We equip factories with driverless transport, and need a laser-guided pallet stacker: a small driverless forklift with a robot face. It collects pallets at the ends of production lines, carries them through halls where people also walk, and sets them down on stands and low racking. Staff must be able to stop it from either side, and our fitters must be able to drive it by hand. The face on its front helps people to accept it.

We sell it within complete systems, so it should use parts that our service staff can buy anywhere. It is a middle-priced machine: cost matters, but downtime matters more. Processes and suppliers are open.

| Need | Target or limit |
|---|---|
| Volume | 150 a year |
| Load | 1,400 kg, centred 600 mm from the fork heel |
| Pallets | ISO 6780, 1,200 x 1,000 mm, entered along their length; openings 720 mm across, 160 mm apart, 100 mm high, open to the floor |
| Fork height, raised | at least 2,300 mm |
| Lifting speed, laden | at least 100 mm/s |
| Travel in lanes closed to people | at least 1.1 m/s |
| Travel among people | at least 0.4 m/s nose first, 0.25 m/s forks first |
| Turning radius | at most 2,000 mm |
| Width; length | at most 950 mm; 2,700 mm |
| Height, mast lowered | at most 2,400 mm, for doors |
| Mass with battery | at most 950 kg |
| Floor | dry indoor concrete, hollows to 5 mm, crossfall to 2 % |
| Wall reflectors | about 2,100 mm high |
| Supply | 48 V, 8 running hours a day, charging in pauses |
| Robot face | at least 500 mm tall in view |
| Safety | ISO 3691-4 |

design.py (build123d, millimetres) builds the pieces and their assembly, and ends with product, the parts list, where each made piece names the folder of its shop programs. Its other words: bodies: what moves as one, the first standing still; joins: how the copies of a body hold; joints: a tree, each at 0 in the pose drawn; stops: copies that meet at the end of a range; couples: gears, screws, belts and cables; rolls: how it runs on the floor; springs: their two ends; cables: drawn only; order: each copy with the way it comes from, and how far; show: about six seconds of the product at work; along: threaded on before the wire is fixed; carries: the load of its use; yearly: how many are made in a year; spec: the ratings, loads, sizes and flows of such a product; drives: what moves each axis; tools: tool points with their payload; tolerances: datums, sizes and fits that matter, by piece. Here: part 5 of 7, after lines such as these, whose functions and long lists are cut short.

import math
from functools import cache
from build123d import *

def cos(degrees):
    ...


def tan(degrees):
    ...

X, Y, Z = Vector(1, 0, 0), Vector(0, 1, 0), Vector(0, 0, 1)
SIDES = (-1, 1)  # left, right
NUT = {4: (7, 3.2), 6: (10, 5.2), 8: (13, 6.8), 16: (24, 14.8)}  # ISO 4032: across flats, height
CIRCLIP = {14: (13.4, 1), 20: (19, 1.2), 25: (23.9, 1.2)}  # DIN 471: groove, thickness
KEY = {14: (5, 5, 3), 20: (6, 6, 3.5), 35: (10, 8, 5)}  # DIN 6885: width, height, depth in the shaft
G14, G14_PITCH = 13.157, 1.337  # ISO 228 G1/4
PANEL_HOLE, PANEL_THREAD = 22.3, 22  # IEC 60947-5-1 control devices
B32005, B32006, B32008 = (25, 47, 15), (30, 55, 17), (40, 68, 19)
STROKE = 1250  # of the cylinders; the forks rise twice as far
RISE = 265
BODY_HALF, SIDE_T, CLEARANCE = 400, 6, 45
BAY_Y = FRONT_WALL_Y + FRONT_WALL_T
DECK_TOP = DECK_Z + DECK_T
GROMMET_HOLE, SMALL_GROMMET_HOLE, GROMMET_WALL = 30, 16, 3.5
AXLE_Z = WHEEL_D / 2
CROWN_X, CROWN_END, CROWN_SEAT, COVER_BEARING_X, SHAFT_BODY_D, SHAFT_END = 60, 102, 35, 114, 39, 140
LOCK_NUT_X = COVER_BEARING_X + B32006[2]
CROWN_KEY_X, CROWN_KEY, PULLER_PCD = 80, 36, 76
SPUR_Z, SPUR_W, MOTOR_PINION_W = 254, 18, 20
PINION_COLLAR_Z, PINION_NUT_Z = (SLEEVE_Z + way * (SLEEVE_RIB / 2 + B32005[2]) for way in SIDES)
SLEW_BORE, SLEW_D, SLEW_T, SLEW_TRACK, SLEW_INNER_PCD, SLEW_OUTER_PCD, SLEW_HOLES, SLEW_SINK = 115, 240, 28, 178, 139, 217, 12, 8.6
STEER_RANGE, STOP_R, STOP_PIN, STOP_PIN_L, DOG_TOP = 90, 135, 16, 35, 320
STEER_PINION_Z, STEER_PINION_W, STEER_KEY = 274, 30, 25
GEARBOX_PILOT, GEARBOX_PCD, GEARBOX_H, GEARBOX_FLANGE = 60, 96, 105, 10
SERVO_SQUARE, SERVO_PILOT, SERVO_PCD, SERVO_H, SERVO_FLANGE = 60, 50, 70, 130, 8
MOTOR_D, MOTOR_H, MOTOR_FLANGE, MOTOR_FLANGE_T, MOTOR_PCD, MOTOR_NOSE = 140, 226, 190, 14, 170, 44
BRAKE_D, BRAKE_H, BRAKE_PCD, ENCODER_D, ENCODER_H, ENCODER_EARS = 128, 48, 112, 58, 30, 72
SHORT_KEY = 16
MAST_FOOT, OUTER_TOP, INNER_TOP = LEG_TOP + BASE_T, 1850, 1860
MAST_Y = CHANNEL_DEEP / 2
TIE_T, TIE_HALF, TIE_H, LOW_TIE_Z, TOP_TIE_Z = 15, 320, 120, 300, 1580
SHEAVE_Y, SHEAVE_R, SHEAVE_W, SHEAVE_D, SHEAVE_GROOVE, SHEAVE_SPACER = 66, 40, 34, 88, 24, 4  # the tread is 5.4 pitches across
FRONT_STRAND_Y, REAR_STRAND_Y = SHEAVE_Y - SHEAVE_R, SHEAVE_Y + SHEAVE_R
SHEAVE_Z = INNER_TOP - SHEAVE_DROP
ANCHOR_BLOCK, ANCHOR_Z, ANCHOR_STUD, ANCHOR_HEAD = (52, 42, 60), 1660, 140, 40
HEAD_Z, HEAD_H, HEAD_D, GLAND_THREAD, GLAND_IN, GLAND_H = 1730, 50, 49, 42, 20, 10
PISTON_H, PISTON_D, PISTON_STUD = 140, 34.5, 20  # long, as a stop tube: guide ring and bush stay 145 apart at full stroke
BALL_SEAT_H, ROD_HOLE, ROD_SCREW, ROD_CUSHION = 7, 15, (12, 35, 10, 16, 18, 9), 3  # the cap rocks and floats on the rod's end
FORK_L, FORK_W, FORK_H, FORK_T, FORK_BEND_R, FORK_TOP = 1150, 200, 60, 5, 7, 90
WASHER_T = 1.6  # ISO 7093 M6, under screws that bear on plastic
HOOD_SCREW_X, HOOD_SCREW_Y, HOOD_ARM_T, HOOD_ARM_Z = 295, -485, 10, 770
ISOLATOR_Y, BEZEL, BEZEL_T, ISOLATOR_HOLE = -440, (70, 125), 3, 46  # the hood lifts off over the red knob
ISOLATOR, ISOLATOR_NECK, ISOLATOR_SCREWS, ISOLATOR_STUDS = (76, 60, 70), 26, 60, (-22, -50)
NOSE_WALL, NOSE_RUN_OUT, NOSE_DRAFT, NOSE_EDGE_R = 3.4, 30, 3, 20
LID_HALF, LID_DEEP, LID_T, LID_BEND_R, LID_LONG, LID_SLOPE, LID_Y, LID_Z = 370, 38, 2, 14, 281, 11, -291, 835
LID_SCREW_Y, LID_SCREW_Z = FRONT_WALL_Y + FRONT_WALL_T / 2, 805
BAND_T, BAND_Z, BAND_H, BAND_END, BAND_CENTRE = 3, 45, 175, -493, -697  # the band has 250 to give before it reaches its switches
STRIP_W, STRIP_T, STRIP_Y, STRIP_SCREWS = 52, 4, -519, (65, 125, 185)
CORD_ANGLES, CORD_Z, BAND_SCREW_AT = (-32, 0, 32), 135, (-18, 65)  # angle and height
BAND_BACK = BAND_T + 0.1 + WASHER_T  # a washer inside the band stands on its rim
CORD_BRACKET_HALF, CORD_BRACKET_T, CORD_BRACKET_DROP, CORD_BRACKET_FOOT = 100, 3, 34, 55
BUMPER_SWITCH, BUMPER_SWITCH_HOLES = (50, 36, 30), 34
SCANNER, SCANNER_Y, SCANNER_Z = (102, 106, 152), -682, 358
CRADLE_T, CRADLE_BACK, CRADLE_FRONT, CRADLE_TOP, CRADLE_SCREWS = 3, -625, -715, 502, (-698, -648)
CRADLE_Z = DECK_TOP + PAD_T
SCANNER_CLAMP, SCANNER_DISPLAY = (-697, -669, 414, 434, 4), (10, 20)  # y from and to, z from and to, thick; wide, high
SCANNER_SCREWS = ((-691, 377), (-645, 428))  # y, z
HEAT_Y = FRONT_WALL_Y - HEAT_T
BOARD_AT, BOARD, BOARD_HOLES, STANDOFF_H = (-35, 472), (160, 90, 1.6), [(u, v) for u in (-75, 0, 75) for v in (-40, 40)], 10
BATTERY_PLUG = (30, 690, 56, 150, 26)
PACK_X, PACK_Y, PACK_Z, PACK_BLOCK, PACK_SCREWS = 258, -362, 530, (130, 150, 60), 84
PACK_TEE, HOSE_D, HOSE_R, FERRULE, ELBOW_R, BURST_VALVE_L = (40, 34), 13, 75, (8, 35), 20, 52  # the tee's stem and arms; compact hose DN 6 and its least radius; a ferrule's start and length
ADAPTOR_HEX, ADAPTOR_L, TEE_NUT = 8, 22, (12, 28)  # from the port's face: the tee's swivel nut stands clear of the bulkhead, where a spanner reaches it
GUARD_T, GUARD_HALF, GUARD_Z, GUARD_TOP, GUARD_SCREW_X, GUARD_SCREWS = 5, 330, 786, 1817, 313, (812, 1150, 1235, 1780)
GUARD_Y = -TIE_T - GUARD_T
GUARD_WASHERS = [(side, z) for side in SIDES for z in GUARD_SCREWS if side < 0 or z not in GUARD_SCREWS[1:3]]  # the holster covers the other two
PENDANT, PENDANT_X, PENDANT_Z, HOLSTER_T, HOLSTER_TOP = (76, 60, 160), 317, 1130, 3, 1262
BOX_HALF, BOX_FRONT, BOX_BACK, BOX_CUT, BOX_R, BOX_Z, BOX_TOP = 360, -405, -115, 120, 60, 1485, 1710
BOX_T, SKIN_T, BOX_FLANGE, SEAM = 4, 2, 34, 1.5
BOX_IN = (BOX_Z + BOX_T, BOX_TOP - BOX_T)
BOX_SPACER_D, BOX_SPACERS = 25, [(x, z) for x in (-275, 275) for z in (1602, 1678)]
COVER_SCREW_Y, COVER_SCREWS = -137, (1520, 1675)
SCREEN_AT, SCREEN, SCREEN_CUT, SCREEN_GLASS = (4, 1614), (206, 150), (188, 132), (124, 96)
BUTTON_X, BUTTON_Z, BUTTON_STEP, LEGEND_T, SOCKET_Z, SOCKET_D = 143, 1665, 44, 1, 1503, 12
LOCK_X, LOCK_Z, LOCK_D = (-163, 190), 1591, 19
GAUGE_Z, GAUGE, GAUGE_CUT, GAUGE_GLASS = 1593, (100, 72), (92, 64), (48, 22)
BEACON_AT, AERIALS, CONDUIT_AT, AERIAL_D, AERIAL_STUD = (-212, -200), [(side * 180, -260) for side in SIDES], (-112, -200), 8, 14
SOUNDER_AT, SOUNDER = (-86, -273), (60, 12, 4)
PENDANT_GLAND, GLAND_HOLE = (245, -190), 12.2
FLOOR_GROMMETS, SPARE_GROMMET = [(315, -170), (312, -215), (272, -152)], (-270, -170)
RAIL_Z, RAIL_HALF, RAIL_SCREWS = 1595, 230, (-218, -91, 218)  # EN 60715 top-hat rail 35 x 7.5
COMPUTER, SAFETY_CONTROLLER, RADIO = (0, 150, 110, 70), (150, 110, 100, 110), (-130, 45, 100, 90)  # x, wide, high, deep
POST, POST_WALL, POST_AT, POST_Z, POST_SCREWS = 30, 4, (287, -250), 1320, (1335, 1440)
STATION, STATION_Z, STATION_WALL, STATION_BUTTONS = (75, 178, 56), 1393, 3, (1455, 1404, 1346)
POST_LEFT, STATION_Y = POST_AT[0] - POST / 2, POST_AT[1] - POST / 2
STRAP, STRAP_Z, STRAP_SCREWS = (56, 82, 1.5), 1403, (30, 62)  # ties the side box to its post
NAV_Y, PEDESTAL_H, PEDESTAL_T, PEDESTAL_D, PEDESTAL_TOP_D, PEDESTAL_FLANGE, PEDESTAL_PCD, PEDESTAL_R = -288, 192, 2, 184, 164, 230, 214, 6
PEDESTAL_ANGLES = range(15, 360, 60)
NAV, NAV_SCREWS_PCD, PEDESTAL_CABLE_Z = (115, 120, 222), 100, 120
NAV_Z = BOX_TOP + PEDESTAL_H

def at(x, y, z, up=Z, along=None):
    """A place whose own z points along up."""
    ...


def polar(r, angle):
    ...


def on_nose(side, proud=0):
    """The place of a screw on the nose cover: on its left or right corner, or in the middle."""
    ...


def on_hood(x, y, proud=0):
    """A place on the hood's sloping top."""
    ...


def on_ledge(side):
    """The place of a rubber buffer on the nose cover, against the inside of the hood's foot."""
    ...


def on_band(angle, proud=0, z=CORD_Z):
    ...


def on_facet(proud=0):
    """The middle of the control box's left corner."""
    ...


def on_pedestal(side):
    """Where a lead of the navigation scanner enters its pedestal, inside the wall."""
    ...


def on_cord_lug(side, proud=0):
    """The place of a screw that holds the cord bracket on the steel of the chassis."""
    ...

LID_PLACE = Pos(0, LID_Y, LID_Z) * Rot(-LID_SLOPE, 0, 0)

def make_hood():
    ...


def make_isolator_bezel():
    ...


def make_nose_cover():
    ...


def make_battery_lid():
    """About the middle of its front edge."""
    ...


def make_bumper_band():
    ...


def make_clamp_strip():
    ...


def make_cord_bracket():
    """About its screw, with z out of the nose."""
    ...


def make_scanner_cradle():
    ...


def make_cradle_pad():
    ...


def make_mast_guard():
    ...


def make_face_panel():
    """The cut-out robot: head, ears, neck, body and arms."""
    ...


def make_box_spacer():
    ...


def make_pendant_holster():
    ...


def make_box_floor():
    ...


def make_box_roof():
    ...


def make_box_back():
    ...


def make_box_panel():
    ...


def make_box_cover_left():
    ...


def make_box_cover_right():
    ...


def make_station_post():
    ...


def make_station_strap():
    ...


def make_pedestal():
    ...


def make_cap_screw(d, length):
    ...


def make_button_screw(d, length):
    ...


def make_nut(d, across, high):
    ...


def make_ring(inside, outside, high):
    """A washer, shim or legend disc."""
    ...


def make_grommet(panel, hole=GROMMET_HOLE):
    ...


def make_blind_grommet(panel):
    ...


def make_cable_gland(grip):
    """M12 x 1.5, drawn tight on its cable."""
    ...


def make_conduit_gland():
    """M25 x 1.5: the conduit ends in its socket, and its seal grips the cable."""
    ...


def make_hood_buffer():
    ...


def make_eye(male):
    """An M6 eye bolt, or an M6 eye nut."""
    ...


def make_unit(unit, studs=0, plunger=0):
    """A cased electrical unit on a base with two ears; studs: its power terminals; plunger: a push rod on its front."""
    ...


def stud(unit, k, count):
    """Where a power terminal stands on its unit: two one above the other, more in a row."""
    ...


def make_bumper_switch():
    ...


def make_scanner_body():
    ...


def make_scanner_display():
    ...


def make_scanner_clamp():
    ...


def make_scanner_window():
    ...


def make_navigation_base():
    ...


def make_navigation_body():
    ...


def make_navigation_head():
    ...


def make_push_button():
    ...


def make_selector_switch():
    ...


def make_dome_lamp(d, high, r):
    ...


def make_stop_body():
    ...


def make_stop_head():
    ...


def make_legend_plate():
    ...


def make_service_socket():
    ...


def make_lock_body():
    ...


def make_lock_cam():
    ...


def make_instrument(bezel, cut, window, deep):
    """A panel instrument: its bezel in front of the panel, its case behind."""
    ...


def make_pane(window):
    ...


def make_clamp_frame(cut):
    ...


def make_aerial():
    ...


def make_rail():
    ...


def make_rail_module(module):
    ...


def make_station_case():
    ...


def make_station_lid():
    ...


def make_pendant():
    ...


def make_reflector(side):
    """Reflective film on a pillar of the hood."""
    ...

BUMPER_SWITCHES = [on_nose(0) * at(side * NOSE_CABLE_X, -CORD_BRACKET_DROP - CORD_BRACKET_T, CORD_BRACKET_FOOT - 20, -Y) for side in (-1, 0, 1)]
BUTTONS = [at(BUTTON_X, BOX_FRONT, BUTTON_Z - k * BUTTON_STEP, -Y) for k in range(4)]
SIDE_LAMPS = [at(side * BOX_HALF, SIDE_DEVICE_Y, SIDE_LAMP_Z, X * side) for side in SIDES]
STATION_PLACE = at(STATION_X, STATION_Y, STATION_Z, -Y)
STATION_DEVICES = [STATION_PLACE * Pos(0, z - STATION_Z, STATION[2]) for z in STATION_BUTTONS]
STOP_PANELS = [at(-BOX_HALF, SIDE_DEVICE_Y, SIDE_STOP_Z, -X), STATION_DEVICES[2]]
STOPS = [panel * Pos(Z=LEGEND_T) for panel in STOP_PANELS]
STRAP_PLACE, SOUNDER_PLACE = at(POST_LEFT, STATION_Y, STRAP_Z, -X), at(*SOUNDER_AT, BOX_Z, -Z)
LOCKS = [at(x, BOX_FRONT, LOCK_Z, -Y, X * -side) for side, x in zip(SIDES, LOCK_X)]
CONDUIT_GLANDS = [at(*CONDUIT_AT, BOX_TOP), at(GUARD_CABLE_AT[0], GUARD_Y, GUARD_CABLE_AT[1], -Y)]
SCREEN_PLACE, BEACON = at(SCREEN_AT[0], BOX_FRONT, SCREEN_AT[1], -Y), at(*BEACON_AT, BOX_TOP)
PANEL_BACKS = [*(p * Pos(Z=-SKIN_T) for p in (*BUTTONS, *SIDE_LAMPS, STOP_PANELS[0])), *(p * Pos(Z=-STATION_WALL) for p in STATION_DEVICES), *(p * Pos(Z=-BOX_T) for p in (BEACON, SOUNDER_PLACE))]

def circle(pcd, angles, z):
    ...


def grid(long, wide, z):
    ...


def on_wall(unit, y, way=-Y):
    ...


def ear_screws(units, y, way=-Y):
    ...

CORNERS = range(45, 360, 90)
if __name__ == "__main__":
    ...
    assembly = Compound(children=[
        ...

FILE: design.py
        on_wall(BATTERY_PLUG, BAY_Y, Y) * make_unit(BATTERY_PLUG),  # Battery plug-1
        *[place * make_cap_screw(5, 12) for place in ear_screws((BATTERY_PLUG,), BAY_Y, Y)],  # Battery plug screw

        Location() * make_nose_cover(),  # Nose cover-1
        *[on_nose(side) * make_ring(6.4, 18, WASHER_T) for side in SIDES],  # Nose washer
        *[on_nose(side, WASHER_T) * make_button_screw(6, 16) for side in SIDES],  # Nose screw
        *[on_ledge(side) * make_hood_buffer() for side in SIDES],  # Hood buffer
        *[on_ledge(side) * at(0, 0, -NOSE_WALL, -Z) * make_ring(6.4, 18, WASHER_T) for side in SIDES],  # Buffer washer
        *[on_ledge(side) * at(0, 0, -NOSE_WALL - WASHER_T, -Z) * make_button_screw(6, 10) for side in SIDES],  # Buffer screw
        Location() * make_hood(),  # Hood-1
        *[on_hood(side * HOOD_SCREW_X, HOOD_SCREW_Y, WASHER_T) * make_button_screw(6, 16) for side in SIDES],  # Hood screw
        *[on_hood(side * HOOD_SCREW_X, HOOD_SCREW_Y) * make_ring(6.4, 18, WASHER_T) for side in SIDES],  # Hood washer
        Location() * make_reflector(-1),  # Left reflector-1
        Location() * make_reflector(1),  # Right reflector-1
        on_hood(0, ISOLATOR_Y) * make_isolator_bezel(),  # Isolator bezel-1
        LID_PLACE * make_battery_lid(),  # Battery lid-1
        *[at(side * LID_HALF, LID_SCREW_Y, LID_SCREW_Z, X * side) * make_button_screw(5, 10) for side in SIDES],  # Lid screw
        Location() * make_bumper_band(),  # Bumper band-1
        *[Pos(side * (BODY_HALF + BAND_T + STRIP_T / 2), STRIP_Y) * make_clamp_strip() for side in SIDES],  # Clamp strip
        *[at(side * (BODY_HALF + BAND_T + STRIP_T), STRIP_Y, z, X * side) * make_button_screw(6, 14) for side in SIDES for z in STRIP_SCREWS],  # Strip screw
        *[on_band(a) * make_ring(6.4, 18, WASHER_T) for a in CORD_ANGLES],  # Cord washer
        *[on_band(a, WASHER_T) * make_button_screw(6, 12) for a in CORD_ANGLES],  # Cord screw
        *[on_band(a, -BAND_T - 0.06) * Rot(X=180) * make_eye(False) for a in CORD_ANGLES],  # Cord eye
        *[on_band(BAND_SCREW_AT[0], proud, BAND_SCREW_AT[1]) * make_ring(6.4, 18, WASHER_T) for proud in (0, -BAND_BACK)],  # Band washer
        on_band(BAND_SCREW_AT[0], WASHER_T, BAND_SCREW_AT[1]) * make_button_screw(6, 16),  # Band screw-1
        on_band(BAND_SCREW_AT[0], -BAND_BACK, BAND_SCREW_AT[1]) * Rot(X=180) * make_nut(6, *NUT[6]),  # Band nut-1
        on_nose(0) * make_cord_bracket(),  # Cord bracket-1
        on_nose(0, CORD_BRACKET_T) * make_button_screw(6, 20),  # Cord bracket screw-1
        *[on_cord_lug(side, CORD_BRACKET_T) * make_button_screw(6, 16) for side in SIDES],  # Cord lug screw
        *[place * make_bumper_switch() for place in BUMPER_SWITCHES],  # Bumper switch
        *[place * at(way * BUMPER_SWITCH_HOLES / 2, 0, -CORD_BRACKET_T, -Z) * make_cap_screw(4, 10) for place in BUMPER_SWITCHES for way in SIDES],  # Bumper switch screw
        Pos(Z=DECK_TOP) * make_cradle_pad(),  # Cradle pad-1
        Pos(Z=CRADLE_Z) * make_scanner_cradle(),  # Scanner cradle-1
        *[Pos(0, y, CRADLE_Z + CRADLE_T) * make_button_screw(6, 20) for y in CRADLE_SCREWS],  # Cradle screw
        Pos(0, SCANNER_Y, SCANNER_Z) * make_scanner_body(),  # Safety scanner-1
        Pos(0, SCANNER_Y - 8, SCANNER_Z) * make_scanner_window(),  # Safety scanner window-1
        Pos(0, SCANNER_Y, SCANNER_Z) * make_scanner_display(),  # Safety scanner display-1
        *[at(side * SCANNER[0] / 2, sum(SCANNER_CLAMP[:2]) / 2, sum(SCANNER_CLAMP[2:4]) / 2, X * side) * make_scanner_clamp() for side in SIDES],  # Safety scanner clamp
        *[at(side * (SCANNER[0] / 2 + CRADLE_T), y, z, X * side) * make_button_screw(6, 12) for side in SIDES for y, z in SCANNER_SCREWS],  # Scanner screw

        Pos(Y=-TIE_T) * make_mast_guard(),  # Mast guard-1
        *[at(side * GUARD_SCREW_X, GUARD_Y, z, -Y) * make_ring(6.4, 18, WASHER_T) for side, z in GUARD_WASHERS],  # Guard washer
        *[at(side * GUARD_SCREW_X, GUARD_Y - WASHER_T, z, -Y) * make_button_screw(6, 10) for side, z in GUARD_WASHERS],  # Guard screw
        Pos(Y=GUARD_Y) * make_face_panel(),  # Face panel-1
        Pos(PENDANT_X, GUARD_Y) * make_pendant_holster(),  # Pendant holster-1
        *[at(GUARD_SCREW_X, GUARD_Y - HOLSTER_T, z, -Y) * make_button_screw(6, 10) for z in GUARD_SCREWS[1:3]],  # Holster screw
        Pos(PENDANT_X, GUARD_Y - HOLSTER_T, PENDANT_Z) * make_pendant(),  # Pendant-1

        Pos(Z=BOX_Z) * make_box_floor(),  # Box floor-1
        Location() * make_box_back(),  # Box back-1
        Pos(Y=BOX_FRONT) * make_box_panel(),  # Box panel-1
        Pos(Z=BOX_IN[1]) * make_box_roof(),  # Box roof-1
        Pos(*POST_AT, POST_Z) * make_station_post(),  # Station post-1
        Location() * make_box_cover_left(),  # Left box cover-1
        Location() * make_box_cover_right(),  # Right box cover-1
        *[at(side * BOX_HALF, COVER_SCREW_Y, z, X * side) * make_button_screw(4, 6) for side in SIDES for z in COVER_SCREWS],  # Box cover screw
        *[at(x, -TIE_T, z, -Y) * make_box_spacer() for x, z in BOX_SPACERS],  # Box spacer
        *[at(x, BOX_BACK - BOX_T, z, -Y) * make_ring(10.5, 20, 2) for x, z in BOX_SPACERS],  # Box washer
        *[at(x, BOX_BACK - BOX_T - 2, z, -Y) * make_cap_screw(10, 120) for x, z in BOX_SPACERS],  # Box screw
        *[place * make_grommet(BOX_T) for place in (*(Pos(x, y, BOX_Z) for x, y in FLOOR_GROMMETS), Pos(0, NAV_Y, BOX_IN[1]))],  # Box grommet
        Pos(*SPARE_GROMMET, BOX_Z) * make_blind_grommet(BOX_T),  # Blind grommet-1
        Pos(*POST_AT, BOX_Z) * make_grommet(BOX_T, SMALL_GROMMET_HOLE),  # Post grommet-1
        at(*PENDANT_GLAND, BOX_Z, -Z) * make_cable_gland(4),  # Pendant gland-1
        Pos(*PENDANT_GLAND, BOX_IN[0]) * make_nut(12, 15, 2.8),  # Pendant gland nut-1
        *[place * make_conduit_gland() for place in CONDUIT_GLANDS],  # Conduit gland
        *[place * Pos(Z=-wall - 3.5) * make_nut(25, 30, 3.5) for place, wall in zip(CONDUIT_GLANDS, (BOX_T, GUARD_T))],  # Conduit gland nut
        at(0, BOX_BACK - BOX_T, RAIL_Z, -Y) * make_rail(),  # Mounting rail-1
        *[at(x, BOX_BACK - BOX_T - 1, RAIL_Z, -Y) * make_button_screw(4, 6) for x in RAIL_SCREWS],  # Rail screw
        at(COMPUTER[0], BOX_BACK - BOX_T, RAIL_Z, -Y) * make_rail_module(COMPUTER),  # Vehicle computer-1
        at(SAFETY_CONTROLLER[0], BOX_BACK - BOX_T, RAIL_Z, -Y) * make_rail_module(SAFETY_CONTROLLER),  # Safety controller-1
        at(RADIO[0], BOX_BACK - BOX_T, RAIL_Z, -Y) * make_rail_module(RADIO),  # Radio-1
        SCREEN_PLACE * make_instrument(SCREEN, SCREEN_CUT, SCREEN_GLASS, 45),  # Touchscreen-1
        SCREEN_PLACE * make_pane(SCREEN_GLASS),  # Touchscreen glass-1
        SCREEN_PLACE * make_clamp_frame(SCREEN_CUT),  # Touchscreen clamp-1
        on_facet() * make_instrument(GAUGE, GAUGE_CUT, GAUGE_GLASS, 30),  # Battery gauge-1
        on_facet() * make_pane(GAUGE_GLASS),  # Battery gauge glass-1
        on_facet() * make_clamp_frame(GAUGE_CUT),  # Battery gauge clamp-1
        *[place * make_legend_plate() for place in BUTTONS],  # Legend holder
        BUTTONS[0] * Pos(Z=LEGEND_T) * make_push_button(),  # Start button-1
        BUTTONS[1] * Pos(Z=LEGEND_T) * make_push_button(),  # Halt button-1
        BUTTONS[2] * Pos(Z=LEGEND_T) * make_push_button(),  # Reset button-1
        BUTTONS[3] * Pos(Z=LEGEND_T) * make_selector_switch(),  # Mode switch-1
        at(BUTTON_X, BOX_FRONT, SOCKET_Z, -Y) * make_service_socket(),  # Service socket-1
        at(BUTTON_X, BOX_FRONT + SKIN_T, SOCKET_Z, Y) * make_nut(SOCKET_D, 15, 3),  # Socket nut-1
        *[place * make_dome_lamp(50, 36, 20) for place in SIDE_LAMPS],  # Turn lamp
        BEACON * make_dome_lamp(84, 56, 16),  # Beacon-1
        SOUNDER_PLACE * make_dome_lamp(*SOUNDER),  # Sounder-1
        *[Pos(x, y, BOX_TOP) * make_aerial() for x, y in AERIALS],  # Aerial
        *[Pos(x, y, BOX_IN[1] - NUT[8][1]) * make_nut(8, *NUT[8]) for x, y in AERIALS],  # Aerial nut
        *[place * make_ring(PANEL_HOLE, 60, LEGEND_T) for place in STOP_PANELS],  # Emergency stop legend
        *[place * make_stop_body() for place in STOPS],  # Emergency stop button
        *[place * make_stop_head() for place in STOPS],  # Emergency stop head
        *[place * Pos(Z=-5) * make_nut(PANEL_THREAD, 26, 5) for place in PANEL_BACKS],  # Panel nut
        *[place * make_lock_body() for place in LOCKS],  # Cam lock
        *[place * Pos(Z=-SKIN_T - 4) * make_nut(LOCK_D, 22, 4) for place in LOCKS],  # Cam lock nut
        *[place * make_lock_cam() for place in LOCKS],  # Cam lock tongue
        STATION_PLACE * make_station_case(),  # Side box-1
        STATION_PLACE * make_station_lid(),  # Side box lid-1
        *[at(POST_AT[0], STATION_Y - STATION_WALL, z, -Y) * make_button_screw(4, 8) for z in POST_SCREWS],  # Side box screw
        at(POST_AT[0], STATION_Y + POST_WALL, sum(POST_SCREWS) / 2, -Y) * make_grommet(POST_WALL + STATION_WALL, SMALL_GROMMET_HOLE),  # Side box grommet-1
        STRAP_PLACE * make_station_strap(),  # Station strap-1
        *[STRAP_PLACE * place * make_button_screw(4, 8) for place in grid(*STRAP_SCREWS, STRAP[2])],  # Strap screw
        *[STRAP_PLACE * place * make_nut(4, *NUT[4]) for place in grid(*STRAP_SCREWS, -STATION_WALL - NUT[4][1])[:2]],  # Strap nut
        STATION_DEVICES[0] * make_push_button(),  # Release button-1
        STATION_DEVICES[1] * make_selector_switch(),  # Enable switch-1
        Pos(0, NAV_Y, BOX_TOP) * make_pedestal(),  # Pedestal-1
        *[Pos(0, NAV_Y, BOX_TOP) * on_pedestal(side) * make_grommet(PEDESTAL_T, SMALL_GROMMET_HOLE) for side in SIDES],  # Pedestal grommet
        *[Pos(Y=NAV_Y) * place * make_button_screw(4, 6) for place in circle(PEDESTAL_PCD, PEDESTAL_ANGLES, BOX_TOP + PEDESTAL_T)],  # Pedestal screw
        Pos(0, NAV_Y, NAV_Z) * make_navigation_base(),  # Navigation scanner base-1
        Pos(0, NAV_Y, NAV_Z) * make_navigation_body(),  # Navigation scanner body-1
        Pos(0, NAV_Y, NAV_Z) * make_navigation_head(),  # Navigation scanner window-1
        *[Pos(Y=NAV_Y) * place * Rot(X=180) * make_cap_screw(6, 12) for place in circle(NAV_SCREWS_PCD, CORNERS, NAV_Z - PEDESTAL_T)],  # Navigation scanner screw
    ])


# ---------------------------------------------------------------- product

S355, S235, DC01, ALLOY, IRON, GEAR_STEEL = "structural steel S355", "mild steel S235", "steel DC01", "alloy steel 42CrMo4", "ductile iron", "case-hardening steel 16MnCr5"
BLACK, RED, GREY, SILVER, PALE = "#2b2c2f paint", "#d81e1e paint", "#6a6e73 paint", "#d3d6da paint", "#dcdedf paint"
STEEL, ZINC, BLACKENED = "steel", "zinc steel", "blackened steel"
TRACTION_MOTOR = "traction motor 48 V 1.57 kW, 5 N m at 3000 rpm, 15 N m peak"
BRAKE = "spring-applied brake 16 N m, 24 V, bore 20, 128 x 48, with hand release"
ENCODER = "magnetic safety encoder, two separate channels of 1024 lines, 10 mm hollow shaft, 24 V"
BEVEL_SET = "spiral bevel reducer set 7:1, 6 and 42 teeth, module 3.75, case-hardened and lapped"
SLEWING = "bolted crossed roller bearing 115 x 240 x 28, static 135 kN"
SERVO = "servo motor 48 V 400 W, 1.27 N m at 3000 rpm, 3.8 N m peak, multi-turn absolute safety encoder with two outputs"
GEARBOX = "planetary gearbox 35:1, size 80, 110 N m"
CASTOR = "swivel castor, top plate 100 x 85, 125 x 50 polyurethane, 500 kg"
TRACK_ROLLER = "combined track roller 88.9, short type, with side thrust roller on an eccentric, static 72 kN"
PACK = "hydraulic power pack 48 V 2.2 kW, 6.5 l/min, 190 bar, relief at 210, 4 l tank, with check and proportional lowering valves"
SHEAVE_BEARING = "sealed full-complement roller bearing NNF 5005, 25 x 47 x 30, static 65 kN"
BATTERY_ISOLATOR = "battery isolator 48 V 250 A, push to break, with two early-break contacts"
SAFETY_SCANNER = "safety laser scanner 24 V 6 W, 270 degrees, 3 m field"
NAVIGATION = "laser navigation scanner 24 V 36 W, 360 degrees"
TOUCHSCREEN, BATTERY_GAUGE = "touchscreen 6 inch, 24 V 6 W, with clamp frame", "battery gauge 24 V, CAN, with clamp frame"
EMERGENCY_STOP = "mushroom emergency stop, 22 mm hole, red head 40, three break contacts"
CAM_LOCK, SIDE_BOX = "cam lock 19 mm with cranked tongue", "control station enclosure, three 22 mm holes"


def male(d, pitch, z0, z1, x=0, y=0):
    return {"male": True, "d": d, "pitch": pitch, "from": [x, y, z0], "to": [x, y, z1]}


def thread_on_x(is_male, d, pitch, x0, x1, y=0, z=0):
    return {"male": is_male, "d": d, "pitch": pitch, "from": [x0, y, z], "to": [x1, y, z]}


def female(*sizes):
    return {**male(*sizes), "male": False}


def made(folder, material, finish, *threads):
    return {"folder": folder, "material": material, "finish": finish, **({"threads": threads} if threads else {})}


def unit(name, finish, material, grams, *threads):
    return {"bought": name, "finish": finish, "material": material, "grams": grams, **({"threads": threads} if threads else {})}


def device(name, finish, grams=40):
    return unit(name, finish, "PA6", grams, male(PANEL_THREAD, 1.5, 0, -16))


CABLE_GLAND = unit("black nylon cable gland M12 x 1.5, grips 3.5 to 7 mm", "black plastic", "PA6", 4, male(12, 1.5, 0, -8))
GLAND_NUT = unit("hex lock nut M12x1.5, 15 across flats, 2.8 high", "chrome", "brass", 2, female(12, 1.5, 0, 2.8))


def cap(d, length, lock="thread lock"):
    return {"bought": f"ISO4762 M{d}x{length} {lock}"}


def button(d, length, lock="locking patch"):
    """Cover screws carry a dry nylon patch, since liquid thread lock cracks ABS and PC."""
    return {"bought": f"ISO7380 M{d}x{length} {lock}"}


def circlip(shaft):
    groove, t = CIRCLIP[shaft]
    return unit(f"shaft circlip DIN 471 {shaft} x {t}, groove {groove} x {t + 0.1:.1f}", "blackened spring steel", "spring steel", {14: 0.65, 20: 1.3, 25: 1.9}[shaft])


def key(shaft, length):
    wide, high, deep = KEY[shaft]
    return unit(f"parallel key DIN 6885 {wide} x {high} x {length}", STEEL, "steel C45", round(wide * high * length * 0.0075))


def taper(number, size, grams):
    return unit(f"taper roller bearing {number}, {size[0]} x {size[1]} x {size[2]}", "ground steel", "bearing steel 100Cr6", grams)


def copies(piece, first, last=None):
    """The names of a piece's copies: the first so many, or from first to last."""
    return [f"{piece}-{n}" for n in (range(first, last + 1) if last else range(1, first + 1))]


def joined(kind, *chains):
    """Each chain is a copy, and the copies that are joined to it."""
    return [[first, other, kind] for first, *others in chains for other in others]


def xyz(point):
    return [round(v, 3) for v in point]


def put(names, way=Z, travel=60, **more):
    return {"put": [names] if isinstance(names, str) else names, "from": xyz(way), "travel": travel, **more}


def under_stay(name, side):
    """A fitting comes down the battery bay, and outward under the mast stay to its cylinder's port."""
    return {"put": [name], "path": [[0, -55, 0], [-150 * side, 0, 0], [0, 0, 550]]}


def group(name, *steps):
    return {"group": name, "steps": list(steps)}


def axis_of(place):
    return Plane(place).z_dir


def hinge(name, on, place, **more):
    return {"name": name, "type": "hinge", "on": on, "moves": name, "at": xyz(place.position), "axis": xyz(axis_of(place)), **more}


def slide(name, on, moves, **more):
    return {"name": name, "type": "slide", "on": on, "moves": moves, "at": [0, MAST_Y, OUTER_TOP], "axis": xyz(Z), "range": [-RISE, STROKE - RISE], **more}

def cable(d, finish, *corners, r=None):
    """Straight runs between corners, bent round each. A corner is a point on the chassis, or (body, point); a fourth figure is its own radius."""
    held = [c if isinstance(c, tuple) and isinstance(c[0], str) else ("chassis", c) for c in corners]
    points = [Vector(*tuple(point)[:3]) for body, point in held]
    ways = [(b - a).normalized() for a, b in zip(points, points[1:])]
    through = [(held[0][0], points[0], ways[0])]
    for (body, corner), point, before, after in zip(held[1:], points[1:], ways, ways[1:]):
        cut = (*corner, r or 3.2 * d)[3] * tan(before.get_angle(after) / 2)
        through += [(body, point - before * cut, before), (body, point + after * cut, after)]
    through.append((held[-1][0], points[-1], ways[-1]))
    through = [this for last, this in zip([None, *through], through) if not last or (this[1] - last[1]).length > 0.5]
    return {"d": d, "finish": finish, "through": [[body, xyz(point), xyz(way)] for body, point, way in through]}


def coil(start, end, r, turns):
    """The corners of a coiled lead, four to a turn."""
    frame, length = Plane(start, x_dir=(Vector(end) - Vector(start)).cross(Y), z_dir=Vector(end) - Vector(start)), (Vector(end) - Vector(start)).length
    return [frame.from_local_coords((*polar(r / cos(45), 90 * k), length * k / (4 * turns))) for k in range(1, 4 * turns)]


def lug(unit, k, count, way):
    """Where a cable leaves a power terminal on the heat plate."""
    u, v = stud(unit, k, count)
    return Vector(unit[0] + u, HEAT_Y - unit[4] - 5, unit[1] + v) + way * (5 if way.Y else 6)


def behind(place, deep):
    return (place * Pos(Z=-deep)).position


def on_mast(x, y, z):
    return "inner mast", (x, y, z + RISE)


def on_carriage(x, y, z):
    return "carriage", (x, y, z + 2 * RISE)


def over_sheave(x):
    return [("inner mast", (x, y, RISE + SHEAVE_Z + SHEAVE_R, SHEAVE_R)) for y in (FRONT_STRAND_Y, REAR_STRAND_Y)]


pieces = {
    # Chassis
    "Left side plate": made("left_side_plate", S355, RED),
    "Right side plate": made("right_side_plate", S355, RED),
    "Front bulkhead": made("front_bulkhead", S355, BLACK),
    "Rear bulkhead": made("rear_bulkhead", S355, BLACK),
    "Battery floor": made("battery_floor", S355, BLACK),
    "Mast base": made("mast_base", S355, BLACK),
    "Drive plate": made("drive_plate", S355, BLACK),
    "Gusset": made("gusset", S355, BLACK),
    "Bow": made("bow", S355, BLACK),
    "Cord lug": made("cord_lug", S355, BLACK),
    "Hood arm": made("hood_arm", S355, BLACK),
    "Leg": made("leg", S355, BLACK),
    "Leg cheek": made("leg_cheek", S355, BLACK),
    "Leg toe": made("leg_toe", S355, BLACK),
    # Load rollers
    "Bogie plate": made("bogie_plate", S355, ZINC),
    "Bogie bush": unit("wrapped composite bush 20 x 23 x 10, steel-backed PTFE", STEEL, "steel", 8),
    "Bogie pin": made("bogie_pin", ALLOY, BLACKENED),
    "Bogie pin screw": {"bought": "ISO4026 M5x8 thread lock"},
    "Roller pin": made("roller_pin", ALLOY, BLACKENED),
    "Roller pin screw": {"bought": "ISO4026 M5x8 thread lock"},
    "Load roller": unit("polyurethane load roller 80 x 74, bore 47, 700 kg", "#b5651d plastic", "polyurethane", 850),
    "Roller bearing outer ring": {"bought": "BEARING 6204"},
    "Roller bearing inner ring": {"bought": "BEARING 6204"},
    "Roller shim": unit("support washer DIN 988 20 x 28 x 2", STEEL, "steel", 5),
    "Roller spacer": unit("bearing spacer sleeve 20 x 26 x 46", STEEL, "steel", 77),
    # Castors
    "Castor arm": made("castor_arm", S235, BLACK),
    "Spring seat": made("spring_seat", S235, BLACK),
    "Castor spring": made("castor_spring", "spring steel", BLACKENED),
    "Castor pin": made("castor_pin", ALLOY, BLACKENED),
    "Pin keeper": made("pin_keeper", S235, ZINC),
    "Keeper screw": cap(6, 12),
    "Castor shim": made("castor_shim", DC01, ZINC),
    "Castor plate": unit(CASTOR, ZINC, "steel", 550),
    "Castor fork": unit(CASTOR, ZINC, "steel", 900),
    "Castor wheel": unit(CASTOR, "#b5651d plastic", "polyurethane", 1500),
    "Castor screw": cap(8, 25),
    "Castor nut": {"bought": "ISO4032 M8"},
    # Drive unit
    "Gear case": made("gear_case", IRON, GREY),
    "Gear cover": made("gear_cover", IRON, GREY),
    "Gear cover screw": cap(6, 25),
    "Gear cover O-ring": {"bought": "ORING 157x2.5", "material": "rubber NBR"},
    "Drain plug": unit("screw plug DIN 908 G1/4 with seal", ZINC, "steel", 15, male(G14, G14_PITCH, 0, -12)),
    "End cap": unit("sealing end cap 55 x 8", "black rubber", "rubber NBR", 14),
    "Wheel shaft seal": unit("radial shaft seal 50 x 68 x 8", "black rubber", "rubber NBR", 22),
    "Wheel bearing outer ring": taper("32008", B32008, 90),
    "Wheel bearing inner ring": taper("32008", B32008, 180),
    "Cover bearing outer ring": taper("32006", B32006, 55),
    "Cover bearing inner ring": taper("32006", B32006, 115),
    "Wheel shaft": made("wheel_shaft", ALLOY, STEEL, male(30, 1.5, LOCK_NUT_X - 1, SHAFT_END)),
    "Crown wheel key": key(CROWN_SEAT, CROWN_KEY),
    "Crown wheel": unit(BEVEL_SET, STEEL, GEAR_STEEL, 2600),
    "Crown wheel shim": unit("shim ring 35 x 45 x 1, steel, DIN 988", STEEL, "steel", 5),
    "Wheel shaft spacer": unit("bearing spacer ring 30 x 38 x 11", STEEL, "steel", 36),
    "Wheel shaft shim": unit("shim ring 30 x 38 x 1, steel", STEEL, "steel", 3.3),
    "Wheel shaft nut": unit("slotted shaft nut KM6, M30 x 1.5, thread lock", STEEL, "steel", 43, female(30, 1.5, 0, 7)),
    "Wheel hub": made("wheel_hub", IRON, GREY),
    "Drive tyre": unit("polyurethane press-on band 230 x 75 x 180, 1,120 kg", "#b5651d plastic", "polyurethane", 2800),
    "Wheel bolt": cap(10, 25),
    "Bevel pinion": unit(BEVEL_SET, STEEL, GEAR_STEEL, 370, male(25, 1.5, PINION_NUT_Z - 1 - AXLE_Z, SPUR_Z - AXLE_Z)),
    "Pinion sleeve": made("pinion_sleeve", "steel C45", STEEL),
    "Sleeve shim": unit("shim ring 45 x 55 x 1, steel, DIN 988", STEEL, "steel", 6),
    "Pinion spacer": unit("bearing spacer ring 25 x 32 x 11", STEEL, "steel", 27),
    "Pinion shim": unit("shim ring 25 x 32 x 1, steel", STEEL, "steel", 2.4),
    "Pinion bearing outer ring": taper("32005", B32005, 40),
    "Pinion bearing inner ring": taper("32005", B32005, 75),
    "Pinion nut": unit("slotted shaft nut KM5, M25 x 1.5, thread lock", STEEL, "steel", 28, female(25, 1.5, 0, 7)),
    "Spur wheel key": key(20, SHORT_KEY),
    "Spur wheel": made("spur_wheel", GEAR_STEEL, STEEL),
    "Spur wheel circlip": circlip(20),
    "Pan dowel": {"bought": "ISO2338 8x20"},
    "Gear pan": made("gear_pan", "aluminium 6061-T6", "aluminium"),
    "Pan screw": {"bought": "ISO10642 M10x30 thread lock"},
    "Steering ring": made("steering_ring", "steel C45", STEEL),
    "Ring screw": cap(8, 35),
    "Motor shaft seal": unit("radial shaft seal 35 x 52 x 7", "black rubber", "rubber NBR", 13),
    "Filler plug": unit("vented screw plug G1/4 with seal", ZINC, "steel", 14, male(G14, G14_PITCH, 0, -12)),
    "Steering stop pin": {"bought": "ISO2338 16x35"},
    "Slewing bearing outer ring": unit(SLEWING, "ground steel", "bearing steel", 3970),
    "Slewing bearing inner ring": unit(SLEWING, "ground steel", "bearing steel", 2830, *(female(8, 1.25, SLEW_T, 0, *polar(SLEW_INNER_PCD / 2, a)) for a in range(0, 360, 30))),
    "Outer ring screw": cap(8, 30),
    "Slewing spacer": made("slewing_spacer", S355, BLACKENED),
    "Inner ring screw": cap(8, 40),
    "Traction motor stator": unit(TRACTION_MOTOR, "aluminium", "aluminium", 10500, *(female(6, 1, MOTOR_H, MOTOR_H - 16, *polar(BRAKE_PCD / 2, a)) for a in (90, 210, 330))),
    "Traction motor rotor": unit(TRACTION_MOTOR, STEEL, "steel", 5000),
    "Motor screw": cap(8, 30),
    "Motor pinion key": key(14, SHORT_KEY),
    "Motor pinion": made("motor_pinion", GEAR_STEEL, STEEL),
    "Motor pinion circlip": circlip(14),
    "Brake key": key(20, SHORT_KEY),
    "Brake body": unit(BRAKE, BLACKENED, "steel", 2700, *(female(4, 0.7, BRAKE_H, BRAKE_H - 10, side * ENCODER_EARS / 2) for side in SIDES)),
    "Brake disc": unit(BRAKE, STEEL, "steel", 350),
    "Brake screw": cap(6, 60),
    "Traction encoder body": unit(ENCODER, "black plastic", "PA6", 120),
    "Traction encoder disc": unit(ENCODER, STEEL, "steel", 40),
    "Encoder screw": cap(4, 10),
    "Steering gearbox case": unit(GEARBOX, "aluminium", "aluminium", 1600, *(female(5, 0.8, GEARBOX_H, GEARBOX_H - 12, *polar(SERVO_PCD / 2, a)) for a in CORNERS)),
    "Steering gearbox output": unit(GEARBOX, STEEL, "steel", 1100),
    "Steering gearbox input": unit(GEARBOX, STEEL, "steel", 130),
    "Gearbox screw": cap(6, 25),
    "Steering pinion key": key(20, STEER_KEY),
    "Steering pinion": made("steering_pinion", GEAR_STEEL, STEEL),
    "Steering pinion circlip": circlip(20),
    "Steering servo stator": unit(SERVO, "black paint", "aluminium", 1100),
    "Steering servo rotor": unit(SERVO, STEEL, "steel", 400),
    "Servo key": key(14, SHORT_KEY),
    "Servo screw": cap(5, 16),
    "Steering zero switch": unit("inductive proximity switch M12 x 1, 24 V, 4 mm range", "chrome", "brass", 30, male(12, 1, 0, DECK_TOP - DOG_TOP - 2)),
    # Outer mast
    "Left outer upright": made("left_outer_upright", S355, BLACK),
    "Right outer upright": made("right_outer_upright", S355, BLACK),
    "Upright doubler": made("upright_doubler", S355, BLACK),
    "Mast stay": made("mast_stay", S355, BLACK),
    "Lower tie": made("lower_tie", S355, BLACK),
    "Top tie": made("top_tie", S355, BLACK),
    "Guard boss": made("guard_boss", S235, BLACK),
    "Cylinder lug": made("cylinder_lug", S355, BLACK),
    "Cylinder collar": made("cylinder_collar", S355, BLACK),
    "Collar screw": {"bought": "ISO4026 M8x20"},
    "Collar nut": {"bought": "ISO4035 M8"},
    "Anchor block": made("anchor_block", S355, ZINC),
    "Anchor block screw": cap(10, 55),
    "Chain anchor": unit("leaf chain anchor bolt M16 x 140 for BL446, with pin", BLACKENED, "alloy steel 42CrMo4", 330, male(16, 2, 0, -ANCHOR_STUD)),
    "Upper anchor nut": {"bought": "ISO4032 M16"},
    "Lower anchor nut": {"bought": "ISO4032 M16"},
    "Anchor lock nut": {"bought": "ISO4032 M16"},
    "Anchor cross pin": unit("slotted spring pin ISO 8752 4 x 24, heavy duty, 11.24 kN", "oiled spring steel", "spring steel", 1.411),
    "Cable bracket": made("cable_bracket", DC01, BLACK),
    "Cable bracket screw": cap(5, 12),
    "Bracket grommet": unit("rubber grommet 16 x 9 x 3", "black rubber", "rubber", 2),
    "Bracket gland": CABLE_GLAND,
    "Bracket gland nut": GLAND_NUT,
    "Mast switch": unit("inductive proximity switch 40 x 26 x 12, 24 V, 8 mm range", "orange plastic", "PBT", 30),
    "Mast switch screw": cap(4, 35),
    "Height encoder": unit("draw-wire absolute encoder, 1.5 m, 24 V, CANopen Safety", "black paint", "aluminium", 600),
    "Height encoder screw": cap(5, 12),
    "Fork height encoder": unit("draw-wire absolute encoder, 3 m, 24 V, CANopen Safety", "black paint", "aluminium", 700),
    "Fork encoder screw": cap(5, 12),
    # Lift cylinders
    "Cylinder base": made("cylinder_base", S355, BLACK),
    "Cylinder barrel": made("cylinder_barrel", S355, BLACK),
    "Cylinder head": made("cylinder_head", S355, BLACK, female(GLAND_THREAD, 1.5, HEAD_H, HEAD_H - GLAND_IN - 1)),
    "Cylinder breather": unit("sintered breather M5", "brass", "brass", 2, male(5, 0.8, 0, -4)),
    "Cylinder gland": made("cylinder_gland", IRON, BLACKENED, male(GLAND_THREAD, 1.5, -3, -GLAND_IN)),
    "Rod bush": unit("wrapped composite bush 30 x 34 x 20, steel-backed PTFE", STEEL, "steel", 30),
    "Rod wiper": unit("rod wiper 30 x 38 x 5, metal cased", "black rubber", "rubber NBR", 5),
    "Cylinder screw": cap(12, 35),
    "Hose burst valve": unit("hose burst valve G1/4, 350 bar, with seal", ZINC, "steel", 90, male(G14, G14_PITCH, 0, -12), male(G14, G14_PITCH, BURST_VALVE_L - 11, BURST_VALVE_L)),
    "Piston": made("piston", "steel C45", STEEL, male(12, 1.75, PISTON_H + 4, PISTON_H + PISTON_STUD)),
    "Piston seal": unit("piston U-seal 35 x 27 x 6, polyurethane, 400 bar", "blue plastic", "TPU", 3),
    "Piston guide ring": {**unit("split guide ring 35 x 32 x 9.8", "black plastic", "acetal (POM)", 2), "flexible": True},
    "Piston rod": made("piston_rod", "steel C45", "chrome"),
    "Ball washer": unit("spherical washer DIN 6319 C 13", BLACKENED, "steel", 7),
    "Ball seat": unit("conical seat DIN 6319 D 14.2", BLACKENED, "steel", 9),
    "Rod cushion": unit("rubber washer 12.5 x 24 x 3", "black rubber", "rubber NBR", 1.2),
    "Rod screw": unit("shoulder screw ISO 7379 12 x 35, M10, thread lock", BLACKENED, "steel", 55, male(10, 1.5, 0, -ROD_SCREW[3])),
    # Inner mast
    "Left inner upright": made("left_inner_upright", S355, BLACK),
    "Right inner upright": made("right_inner_upright", S355, BLACK),
    "Inner tie": made("inner_tie", S355, BLACK),
    "Mast cap": made("mast_cap", S355, BLACK),
    "Sheave hanger": made("sheave_hanger", S355, BLACK),
    "Mast roller hub": unit(TRACK_ROLLER, STEEL, "steel", 750),
    "Mast roller": unit(TRACK_ROLLER, "ground steel", "bearing steel", 800),
    "Chain sheave": made("chain_sheave", ALLOY, BLACKENED),
    "Sheave bearing outer ring": unit(SHEAVE_BEARING, "ground steel", "bearing steel 100Cr6", 160),
    "Sheave bearing inner ring": unit(SHEAVE_BEARING, "ground steel", "bearing steel 100Cr6", 75),
    "Sheave shim": unit("bearing spacer ring 25 x 32 x 4", STEEL, "steel", 10),
    "Sheave pin": made("sheave_pin", ALLOY, BLACKENED),
    "Sheave circlip": circlip(25),
    "Cable pulley": made("cable_pulley", "acetal (POM)", "black plastic"),
    "Pulley screw": unit("shoulder screw ISO 7379 10 x 16, M8", BLACKENED, "steel", 25, male(8, 1.25, 0, -13)),
    "Wire ear": made("wire_ear", "aluminium 6061-T6", "black anodised aluminium"),
    "Wire ear screw": cap(6, 40),
    "Wire eye": unit("eye bolt M6 x 10", ZINC, "steel", 20, male(6, 1, 0, -10)),
    # Carriage
    "Carriage plate": made("carriage_plate", S355, BLACK),
    "Roller bracket": made("roller_bracket", S355, BLACK),
    "Chain lug": made("chain_lug", S355, BLACK),
    "Fork bar": made("fork_bar", S355, BLACK),
    "Fork": made("fork", S355, BLACK),
    "Fork tip": made("fork_tip", S235, BLACK),
    "Carriage roller hub": unit(TRACK_ROLLER, STEEL, "steel", 750),
    "Carriage roller": unit(TRACK_ROLLER, "ground steel", "bearing steel", 800),
    "Fork tip sensor": unit("photoelectric sensor M18 x 1, 24 V, 300 mm range", "chrome", "brass", 45, male(18, 1, 0, FORK_T)),
    "Junction box": unit("sensor junction box, 4 x M12, 24 V", "black plastic", "PBT", 150),
    "Cable plunger": made("cable_plunger", "aluminium 6061-T6", "aluminium"),
    "Plunger spring": made("plunger_spring", "stainless steel 304", "stainless steel"),
    "Plunger washer": unit("shim ring 12 x 22 x 1, steel", ZINC, "steel", 2),
    "Fork cable gland": CABLE_GLAND,
    "Fork wire eye": unit("eye bolt M6 x 10", ZINC, "steel", 20, male(6, 1, 0, -10)),
    "Pallet switch": unit("plunger limit switch 24 V, pallet present", "grey plastic", "PA6", 180),
    "Carriage unit screw": cap(5, 12),
    # Hydraulics, power and battery
    "Power pack": unit(PACK, "dark grey paint", "steel", 20000, *({"male": False, "d": d, "pitch": pitch, "from": [x, 0, 0], "to": [x, -deep, 0]} for d, pitch, x, deep in ((G14, G14_PITCH, 0, 15), (10, 1.5, -PACK_SCREWS / 2, 20), (10, 1.5, PACK_SCREWS / 2, 20)))),
    "Power pack screw": cap(10, 25),
    "Port adaptor": unit("straight adaptor G1/4, male to male, 350 bar, with seal", ZINC, "steel", 40, male(G14, G14_PITCH, 0, -12), male(G14, G14_PITCH, ADAPTOR_L - 11, ADAPTOR_L)),
    "Hose tee": unit("branch tee G1/4 with swivel nut, 350 bar", ZINC, "steel", 130, female(G14, G14_PITCH, TEE_NUT[0], ADAPTOR_L), *(thread_on_x(True, G14, G14_PITCH, side * 15, side * PACK_TEE[1], 0, PACK_TEE[0]) for side in SIDES)),
    "Hose end": unit("straight hose end G1/4 with swivel nut, DN 6, 350 bar", ZINC, "steel", 70, female(G14, G14_PITCH, -10, 0)),
    "Hose elbow": unit("90 degree hose end G1/4 with swivel nut, DN 6, 350 bar", ZINC, "steel", 85, female(G14, G14_PITCH, -10, 0)),
    "Heat plate": made("heat_plate", "aluminium 5052-H32", "aluminium"),
    "Heat plate screw": cap(8, 16),
    "Traction controller": unit("traction motor controller 48 V 150 A, CANopen, safe torque off, low-side brake output", "black plastic", "aluminium", 1700),
    "Steering controller": unit("servo drive 48 V 30 A, CANopen, safe torque off", "dark grey paint", "aluminium", 600),
    "Converter": unit("isolated DC converter 48 V to 24 V, 300 W, short-circuit proof", "aluminium", "aluminium", 800),
    "Horn": unit("horn 24 V 0.5 A", "black plastic", "ABS", 150),
    "Main fuse": unit("fuse 125 A 80 V in its holder", "black plastic", "PBT", 160),
    "Control fuse": unit("fuse 15 A 80 V in its holder", "black plastic", "PBT", 50),
    "Steering fuse": unit("fuse 30 A 80 V in its holder", "black plastic", "PBT", 50),
    "Precharge relay": unit("precharge relay 48 V with 47 ohm 25 W resistor, 24 V coil", "black plastic", "PBT", 60),
    "Main contactor": unit("contactor 48 V 200 A, 24 V coil, with mirror contact", "black plastic", "PBT", 550),
    "Pump contactor": unit("contactor 48 V 125 A, 24 V coil", "black plastic", "PBT", 450),
    "Unit screw": cap(5, 10, "locking patch"),
    "Board standoff": unit("hexagon standoff M3 x 10, male and female", "brass", "brass", 2, male(3, 0.5, 0, -6), female(3, 0.5, STANDOFF_H, STANDOFF_H - 7)),
    "Output board": made("output_board", "FR4", "green"),
    "Board screw": cap(3, 6),
    "Board cover": made("board_cover", "PA12", "black plastic"),
    "Board cover screw": cap(4, 10, "locking patch"),
    "Isolator bar": made("isolator_bar", DC01, ZINC),
    "Isolator bar screw": cap(6, 12),
    "Isolator": unit(BATTERY_ISOLATOR, "black plastic", "PBT", 480, *(female(5, 0.8, 0, -10, side * ISOLATOR_SCREWS / 2) for side in SIDES)),
    "Isolator collar": unit(BATTERY_ISOLATOR, "black plastic", "PA6", 25),
    "Isolator knob": unit(BATTERY_ISOLATOR, "red plastic", "PA6", 18),
    "Isolator screw": cap(5, 10, "locking patch"),
    "Charging socket": unit("charging socket 48 V 80 A, two poles and a pilot pair, with sprung cap", "black plastic", "PA6", 170),
    "Charging socket screw": button(5, 10),
    "Wall grommet": unit("rubber grommet 30 x 23 x 10", "black rubber", "rubber", 8),
    "Edge trim": unit("edge protection profile for 8 mm plate, cut to length", "black rubber", "rubber EPDM", 15),
    "Cable tie": unit("black nylon cable tie 4.8 x 250", "black plastic", "PA6", 1.75),
    "Battery": unit("lithium iron phosphate battery 48 V 105 Ah, with protection and thermistors", "dark grey paint", "steel", 58000),
    "Battery screw": cap(8, 16),
    "Battery plug": unit("two-pole keyed battery plug and socket, 175 A", "blue plastic", "PC", 300),
    "Battery plug screw": cap(5, 12, "locking patch"),
    # Covers, bumper and safety scanner
    "Nose cover": made("nose_cover", "ABS", SILVER),
    "Nose washer": unit("large washer ISO 7093 M6", ZINC, "steel", 3),
    "Nose screw": button(6, 16),
    "Hood buffer": unit("rubber buffer mount 20 x 20 M6, two tapped holes", "black rubber", "rubber NR", 17, female(6, 1, 0, 6)),
    "Buffer washer": unit("large washer ISO 7093 M6", ZINC, "steel", 3),
    "Buffer screw": button(6, 10),
    "Hood": made("hood", "ABS", SILVER),
    "Hood screw": {**button(6, 16), "finish": BLACKENED},
    "Hood washer": unit("large washer ISO 7093 M6", BLACKENED, "steel", 3),
    "Left reflector": unit("reflective film 45 mm, self-adhesive, left", "yellow plastic", "PVC", 5),
    "Right reflector": unit("reflective film 45 mm, self-adhesive, right", "yellow plastic", "PVC", 5),
    "Isolator bezel": made("isolator_bezel", "ABS", "black plastic"),
    "Battery lid": made("battery_lid", DC01, SILVER),
    "Lid screw": {**button(5, 10), "finish": BLACKENED},
    "Bumper band": made("bumper_band", "PC", "#f5c400 plastic"),
    "Clamp strip": made("clamp_strip", "stainless steel 304", "stainless steel"),
    "Strip screw": button(6, 14),
    "Cord washer": unit("large washer ISO 7093 M6", ZINC, "steel", 3),
    "Cord screw": button(6, 12),
    "Cord eye": unit("eye nut M6", ZINC, "steel", 18, female(6, 1, 0, 10)),
    "Band washer": unit("large washer ISO 7093 M6", ZINC, "steel", 3),
    "Band screw": button(6, 16),
    "Band nut": {"bought": "ISO4032 M6"},
    "Cord bracket": made("cord_bracket", DC01, SILVER),
    "Cord bracket screw": button(6, 20),
    "Cord lug screw": button(6, 16),
    "Bumper switch": unit("cord safety switch 24 V, 2 NC, held mid-travel by 10 N, opens 2 mm either way, on pull and on slack", "grey plastic", "PA6", 90, *(female(4, 0.7, 0, 12, way * BUMPER_SWITCH_HOLES / 2) for way in SIDES)),
    "Bumper switch screw": cap(4, 10, "locking patch"),
    "Cradle pad": made("cradle_pad", S235, BLACK),
    "Scanner cradle": made("scanner_cradle", DC01, "yellow paint"),
    "Cradle screw": button(6, 20),
    "Safety scanner": unit(SAFETY_SCANNER, "yellow paint", "aluminium", 950, *(thread_on_x(False, 6, 1, side * SCANNER[0] / 2, side * (SCANNER[0] / 2 - 10), y - SCANNER_Y, z - SCANNER_Z) for side in SIDES for y, z in SCANNER_SCREWS)),
    "Safety scanner window": unit(SAFETY_SCANNER, "black plastic", "PC", 250),
    "Safety scanner display": unit(SAFETY_SCANNER, "black plastic", "PC", 1),
    "Safety scanner clamp": unit(SAFETY_SCANNER, "black paint", "aluminium", 6),
    "Scanner screw": button(6, 12),
    # Mast guard, face and pendant
    "Mast guard": made("mast_guard", "PC", "clear"),
    "Guard washer": unit("large washer ISO 7093 M6", BLACKENED, "steel", 3),
    "Guard screw": {**button(6, 10), "finish": BLACKENED},
    "Face panel": made("face_panel", "acrylic", "#cfdceb plastic"),
    "Pendant holster": made("pendant_holster", DC01, BLACK),
    "Holster screw": button(6, 10),
    "Pendant": unit("hand pendant 24 V, six keys, with holding magnet", "#4d5a66 plastic", "ABS", 450),
    # Control box
    "Box floor": made("box_floor", S235, PALE),
    "Box back": made("box_back", S235, PALE),
    "Box panel": made("box_panel", DC01, PALE),
    "Box roof": made("box_roof", S235, PALE),
    "Station post": made("station_post", S235, PALE),
    "Left box cover": made("left_box_cover", DC01, PALE),
    "Right box cover": made("right_box_cover", DC01, PALE),
    "Box cover screw": button(4, 6),
    "Box spacer": made("box_spacer", S235, ZINC),
    "Box washer": {"bought": "ISO7089 M10"},
    "Box screw": cap(10, 120),
    "Box grommet": unit("rubber grommet 30 x 23 x 4", "black rubber", "rubber", 5),
    "Blind grommet": unit("blind rubber grommet 30 x 4", "black rubber", "rubber", 6),
    "Post grommet": unit("rubber grommet 16 x 9 x 4", "black rubber", "rubber", 2),
    "Pendant gland": CABLE_GLAND,
    "Pendant gland nut": GLAND_NUT,
    "Conduit gland": unit("conduit gland M25 x 1.5 with cable grip, for 20 mm conduit", "black plastic", "PA6", 14, male(25, 1.5, 0, -10)),
    "Conduit gland nut": unit("hex lock nut M25x1.5, 30 across flats, 3.5 high", "chrome", "brass", 8, female(25, 1.5, 0, 3.5)),
    "Mounting rail": unit("top-hat rail EN 60715 35 x 7.5", ZINC, "steel", 160),
    "Rail screw": button(4, 6),
    "Vehicle computer": unit("vehicle computer 24 V 20 W, CAN and Ethernet, with rail clip", "dark grey paint", "aluminium", 1100),
    "Safety controller": unit("two-channel safety controller 24 V 6 W, with speed and position monitor, CANopen Safety, rail clip", "yellow plastic", "PC", 600),
    "Radio": unit("5G router 24 V 6 W, two outside aerials, with rail clip", "blue paint", "aluminium", 350),
    "Touchscreen": unit(TOUCHSCREEN, "#55575c plastic", "ABS", 650),
    "Touchscreen glass": unit(TOUCHSCREEN, "#d5ecf5 plastic", "glass", 60),
    "Touchscreen clamp": unit(TOUCHSCREEN, ZINC, "steel", 90),
    "Battery gauge": unit(BATTERY_GAUGE, "black plastic", "ABS", 130),
    "Battery gauge glass": unit(BATTERY_GAUGE, "#ff6a70 plastic", "acrylic", 4),
    "Battery gauge clamp": unit(BATTERY_GAUGE, "black plastic", "ABS", 12),
    "Legend holder": unit("legend holder for 22 mm devices", "black plastic", "PA6", 2),
    "Start button": device("lit push button 22 mm, green, 24 V", "#0b6b45 plastic"),
    "Halt button": device("lit push button 22 mm, red, 24 V", "#8c1025 plastic"),
    "Reset button": device("lit push button 22 mm, yellow, 24 V", "yellow plastic"),
    "Mode switch": device("selector switch 22 mm, black, 24 V", "black plastic"),
    "Service socket": unit("M12 Ethernet panel socket with cap", "black plastic", "PA6", 15, male(SOCKET_D, 1, 0, -16)),
    "Socket nut": unit("panel nut M12 x 1", "chrome", "brass", 2, female(SOCKET_D, 1, 0, 3)),
    "Turn lamp": device("LED dome lamp 50 mm, 24 V 1 W", "#d8dcb8 plastic"),
    "Beacon": device("LED beacon 84 mm, red, 24 V 3 W", "#d8202a plastic", 140),
    "Sounder": device("panel sounder 60 mm, 24 V 1 W", "black plastic"),
    "Aerial": unit("5G rod aerial, M8 stud", "white plastic", "ABS", 25, male(8, 1.25, 0, -AERIAL_STUD)),
    "Aerial nut": {"bought": "ISO4032 M8"},
    "Emergency stop legend": unit("yellow legend disc 60 mm", "yellow plastic", "PC", 3),
    "Emergency stop button": device(EMERGENCY_STOP, "black plastic"),
    "Emergency stop head": unit(EMERGENCY_STOP, "red plastic", "PA6", 14),
    "Panel nut": unit("panel nut M22 x 1.5", "grey plastic", "PA6", 4, female(PANEL_THREAD, 1.5, 0, 5)),
    "Cam lock": unit(CAM_LOCK, "chrome", "zinc", 40, male(LOCK_D, 1, 0, -16)),
    "Cam lock nut": unit("panel nut M19 x 1", "chrome", "brass", 5, female(LOCK_D, 1, 0, 4)),
    "Cam lock tongue": unit(CAM_LOCK, ZINC, "steel", 20),
    "Side box": unit(SIDE_BOX, "#cfc8b8 plastic", "ABS", 130),
    "Side box lid": unit(SIDE_BOX, "#cfc8b8 plastic", "ABS", 45),
    "Side box screw": button(4, 8),
    "Side box grommet": unit("rubber grommet 16 x 9 x 7", "black rubber", "rubber", 2),
    "Station strap": made("station_strap", "stainless steel 304", "stainless steel"),
    "Strap screw": button(4, 8),
    "Strap nut": {"bought": "ISO4032 M4"},
    "Release button": device("lit push button 22 mm, orange, 24 V", "orange plastic"),
    "Enable switch": device("selector switch 22 mm, green, 24 V", "#1a9a80 plastic"),
    "Pedestal": made("pedestal", DC01, "white paint"),
    "Pedestal grommet": unit("rubber grommet 16 x 9 x 2", "black rubber", "rubber", 2),
    "Pedestal screw": button(4, 6),
    "Navigation scanner base": unit(NAVIGATION, "black paint", "aluminium", 500, *(female(6, 1, 0, 12, *polar(NAV_SCREWS_PCD / 2, a)) for a in CORNERS)),
    "Navigation scanner body": unit(NAVIGATION, "#4aa8e8 paint", "aluminium", 1500),
    "Navigation scanner window": unit(NAVIGATION, "black plastic", "PC", 400),
    "Navigation scanner screw": cap(6, 12),
}

bodies = {
    "chassis": [],
    "bogie 1": [*copies("Bogie plate", 2), *copies("Bogie bush", 2), *copies("Roller pin", 2), *copies("Roller pin screw", 4), *copies("Roller bearing inner ring", 4), *copies("Roller shim", 4), *copies("Roller spacer", 2)],
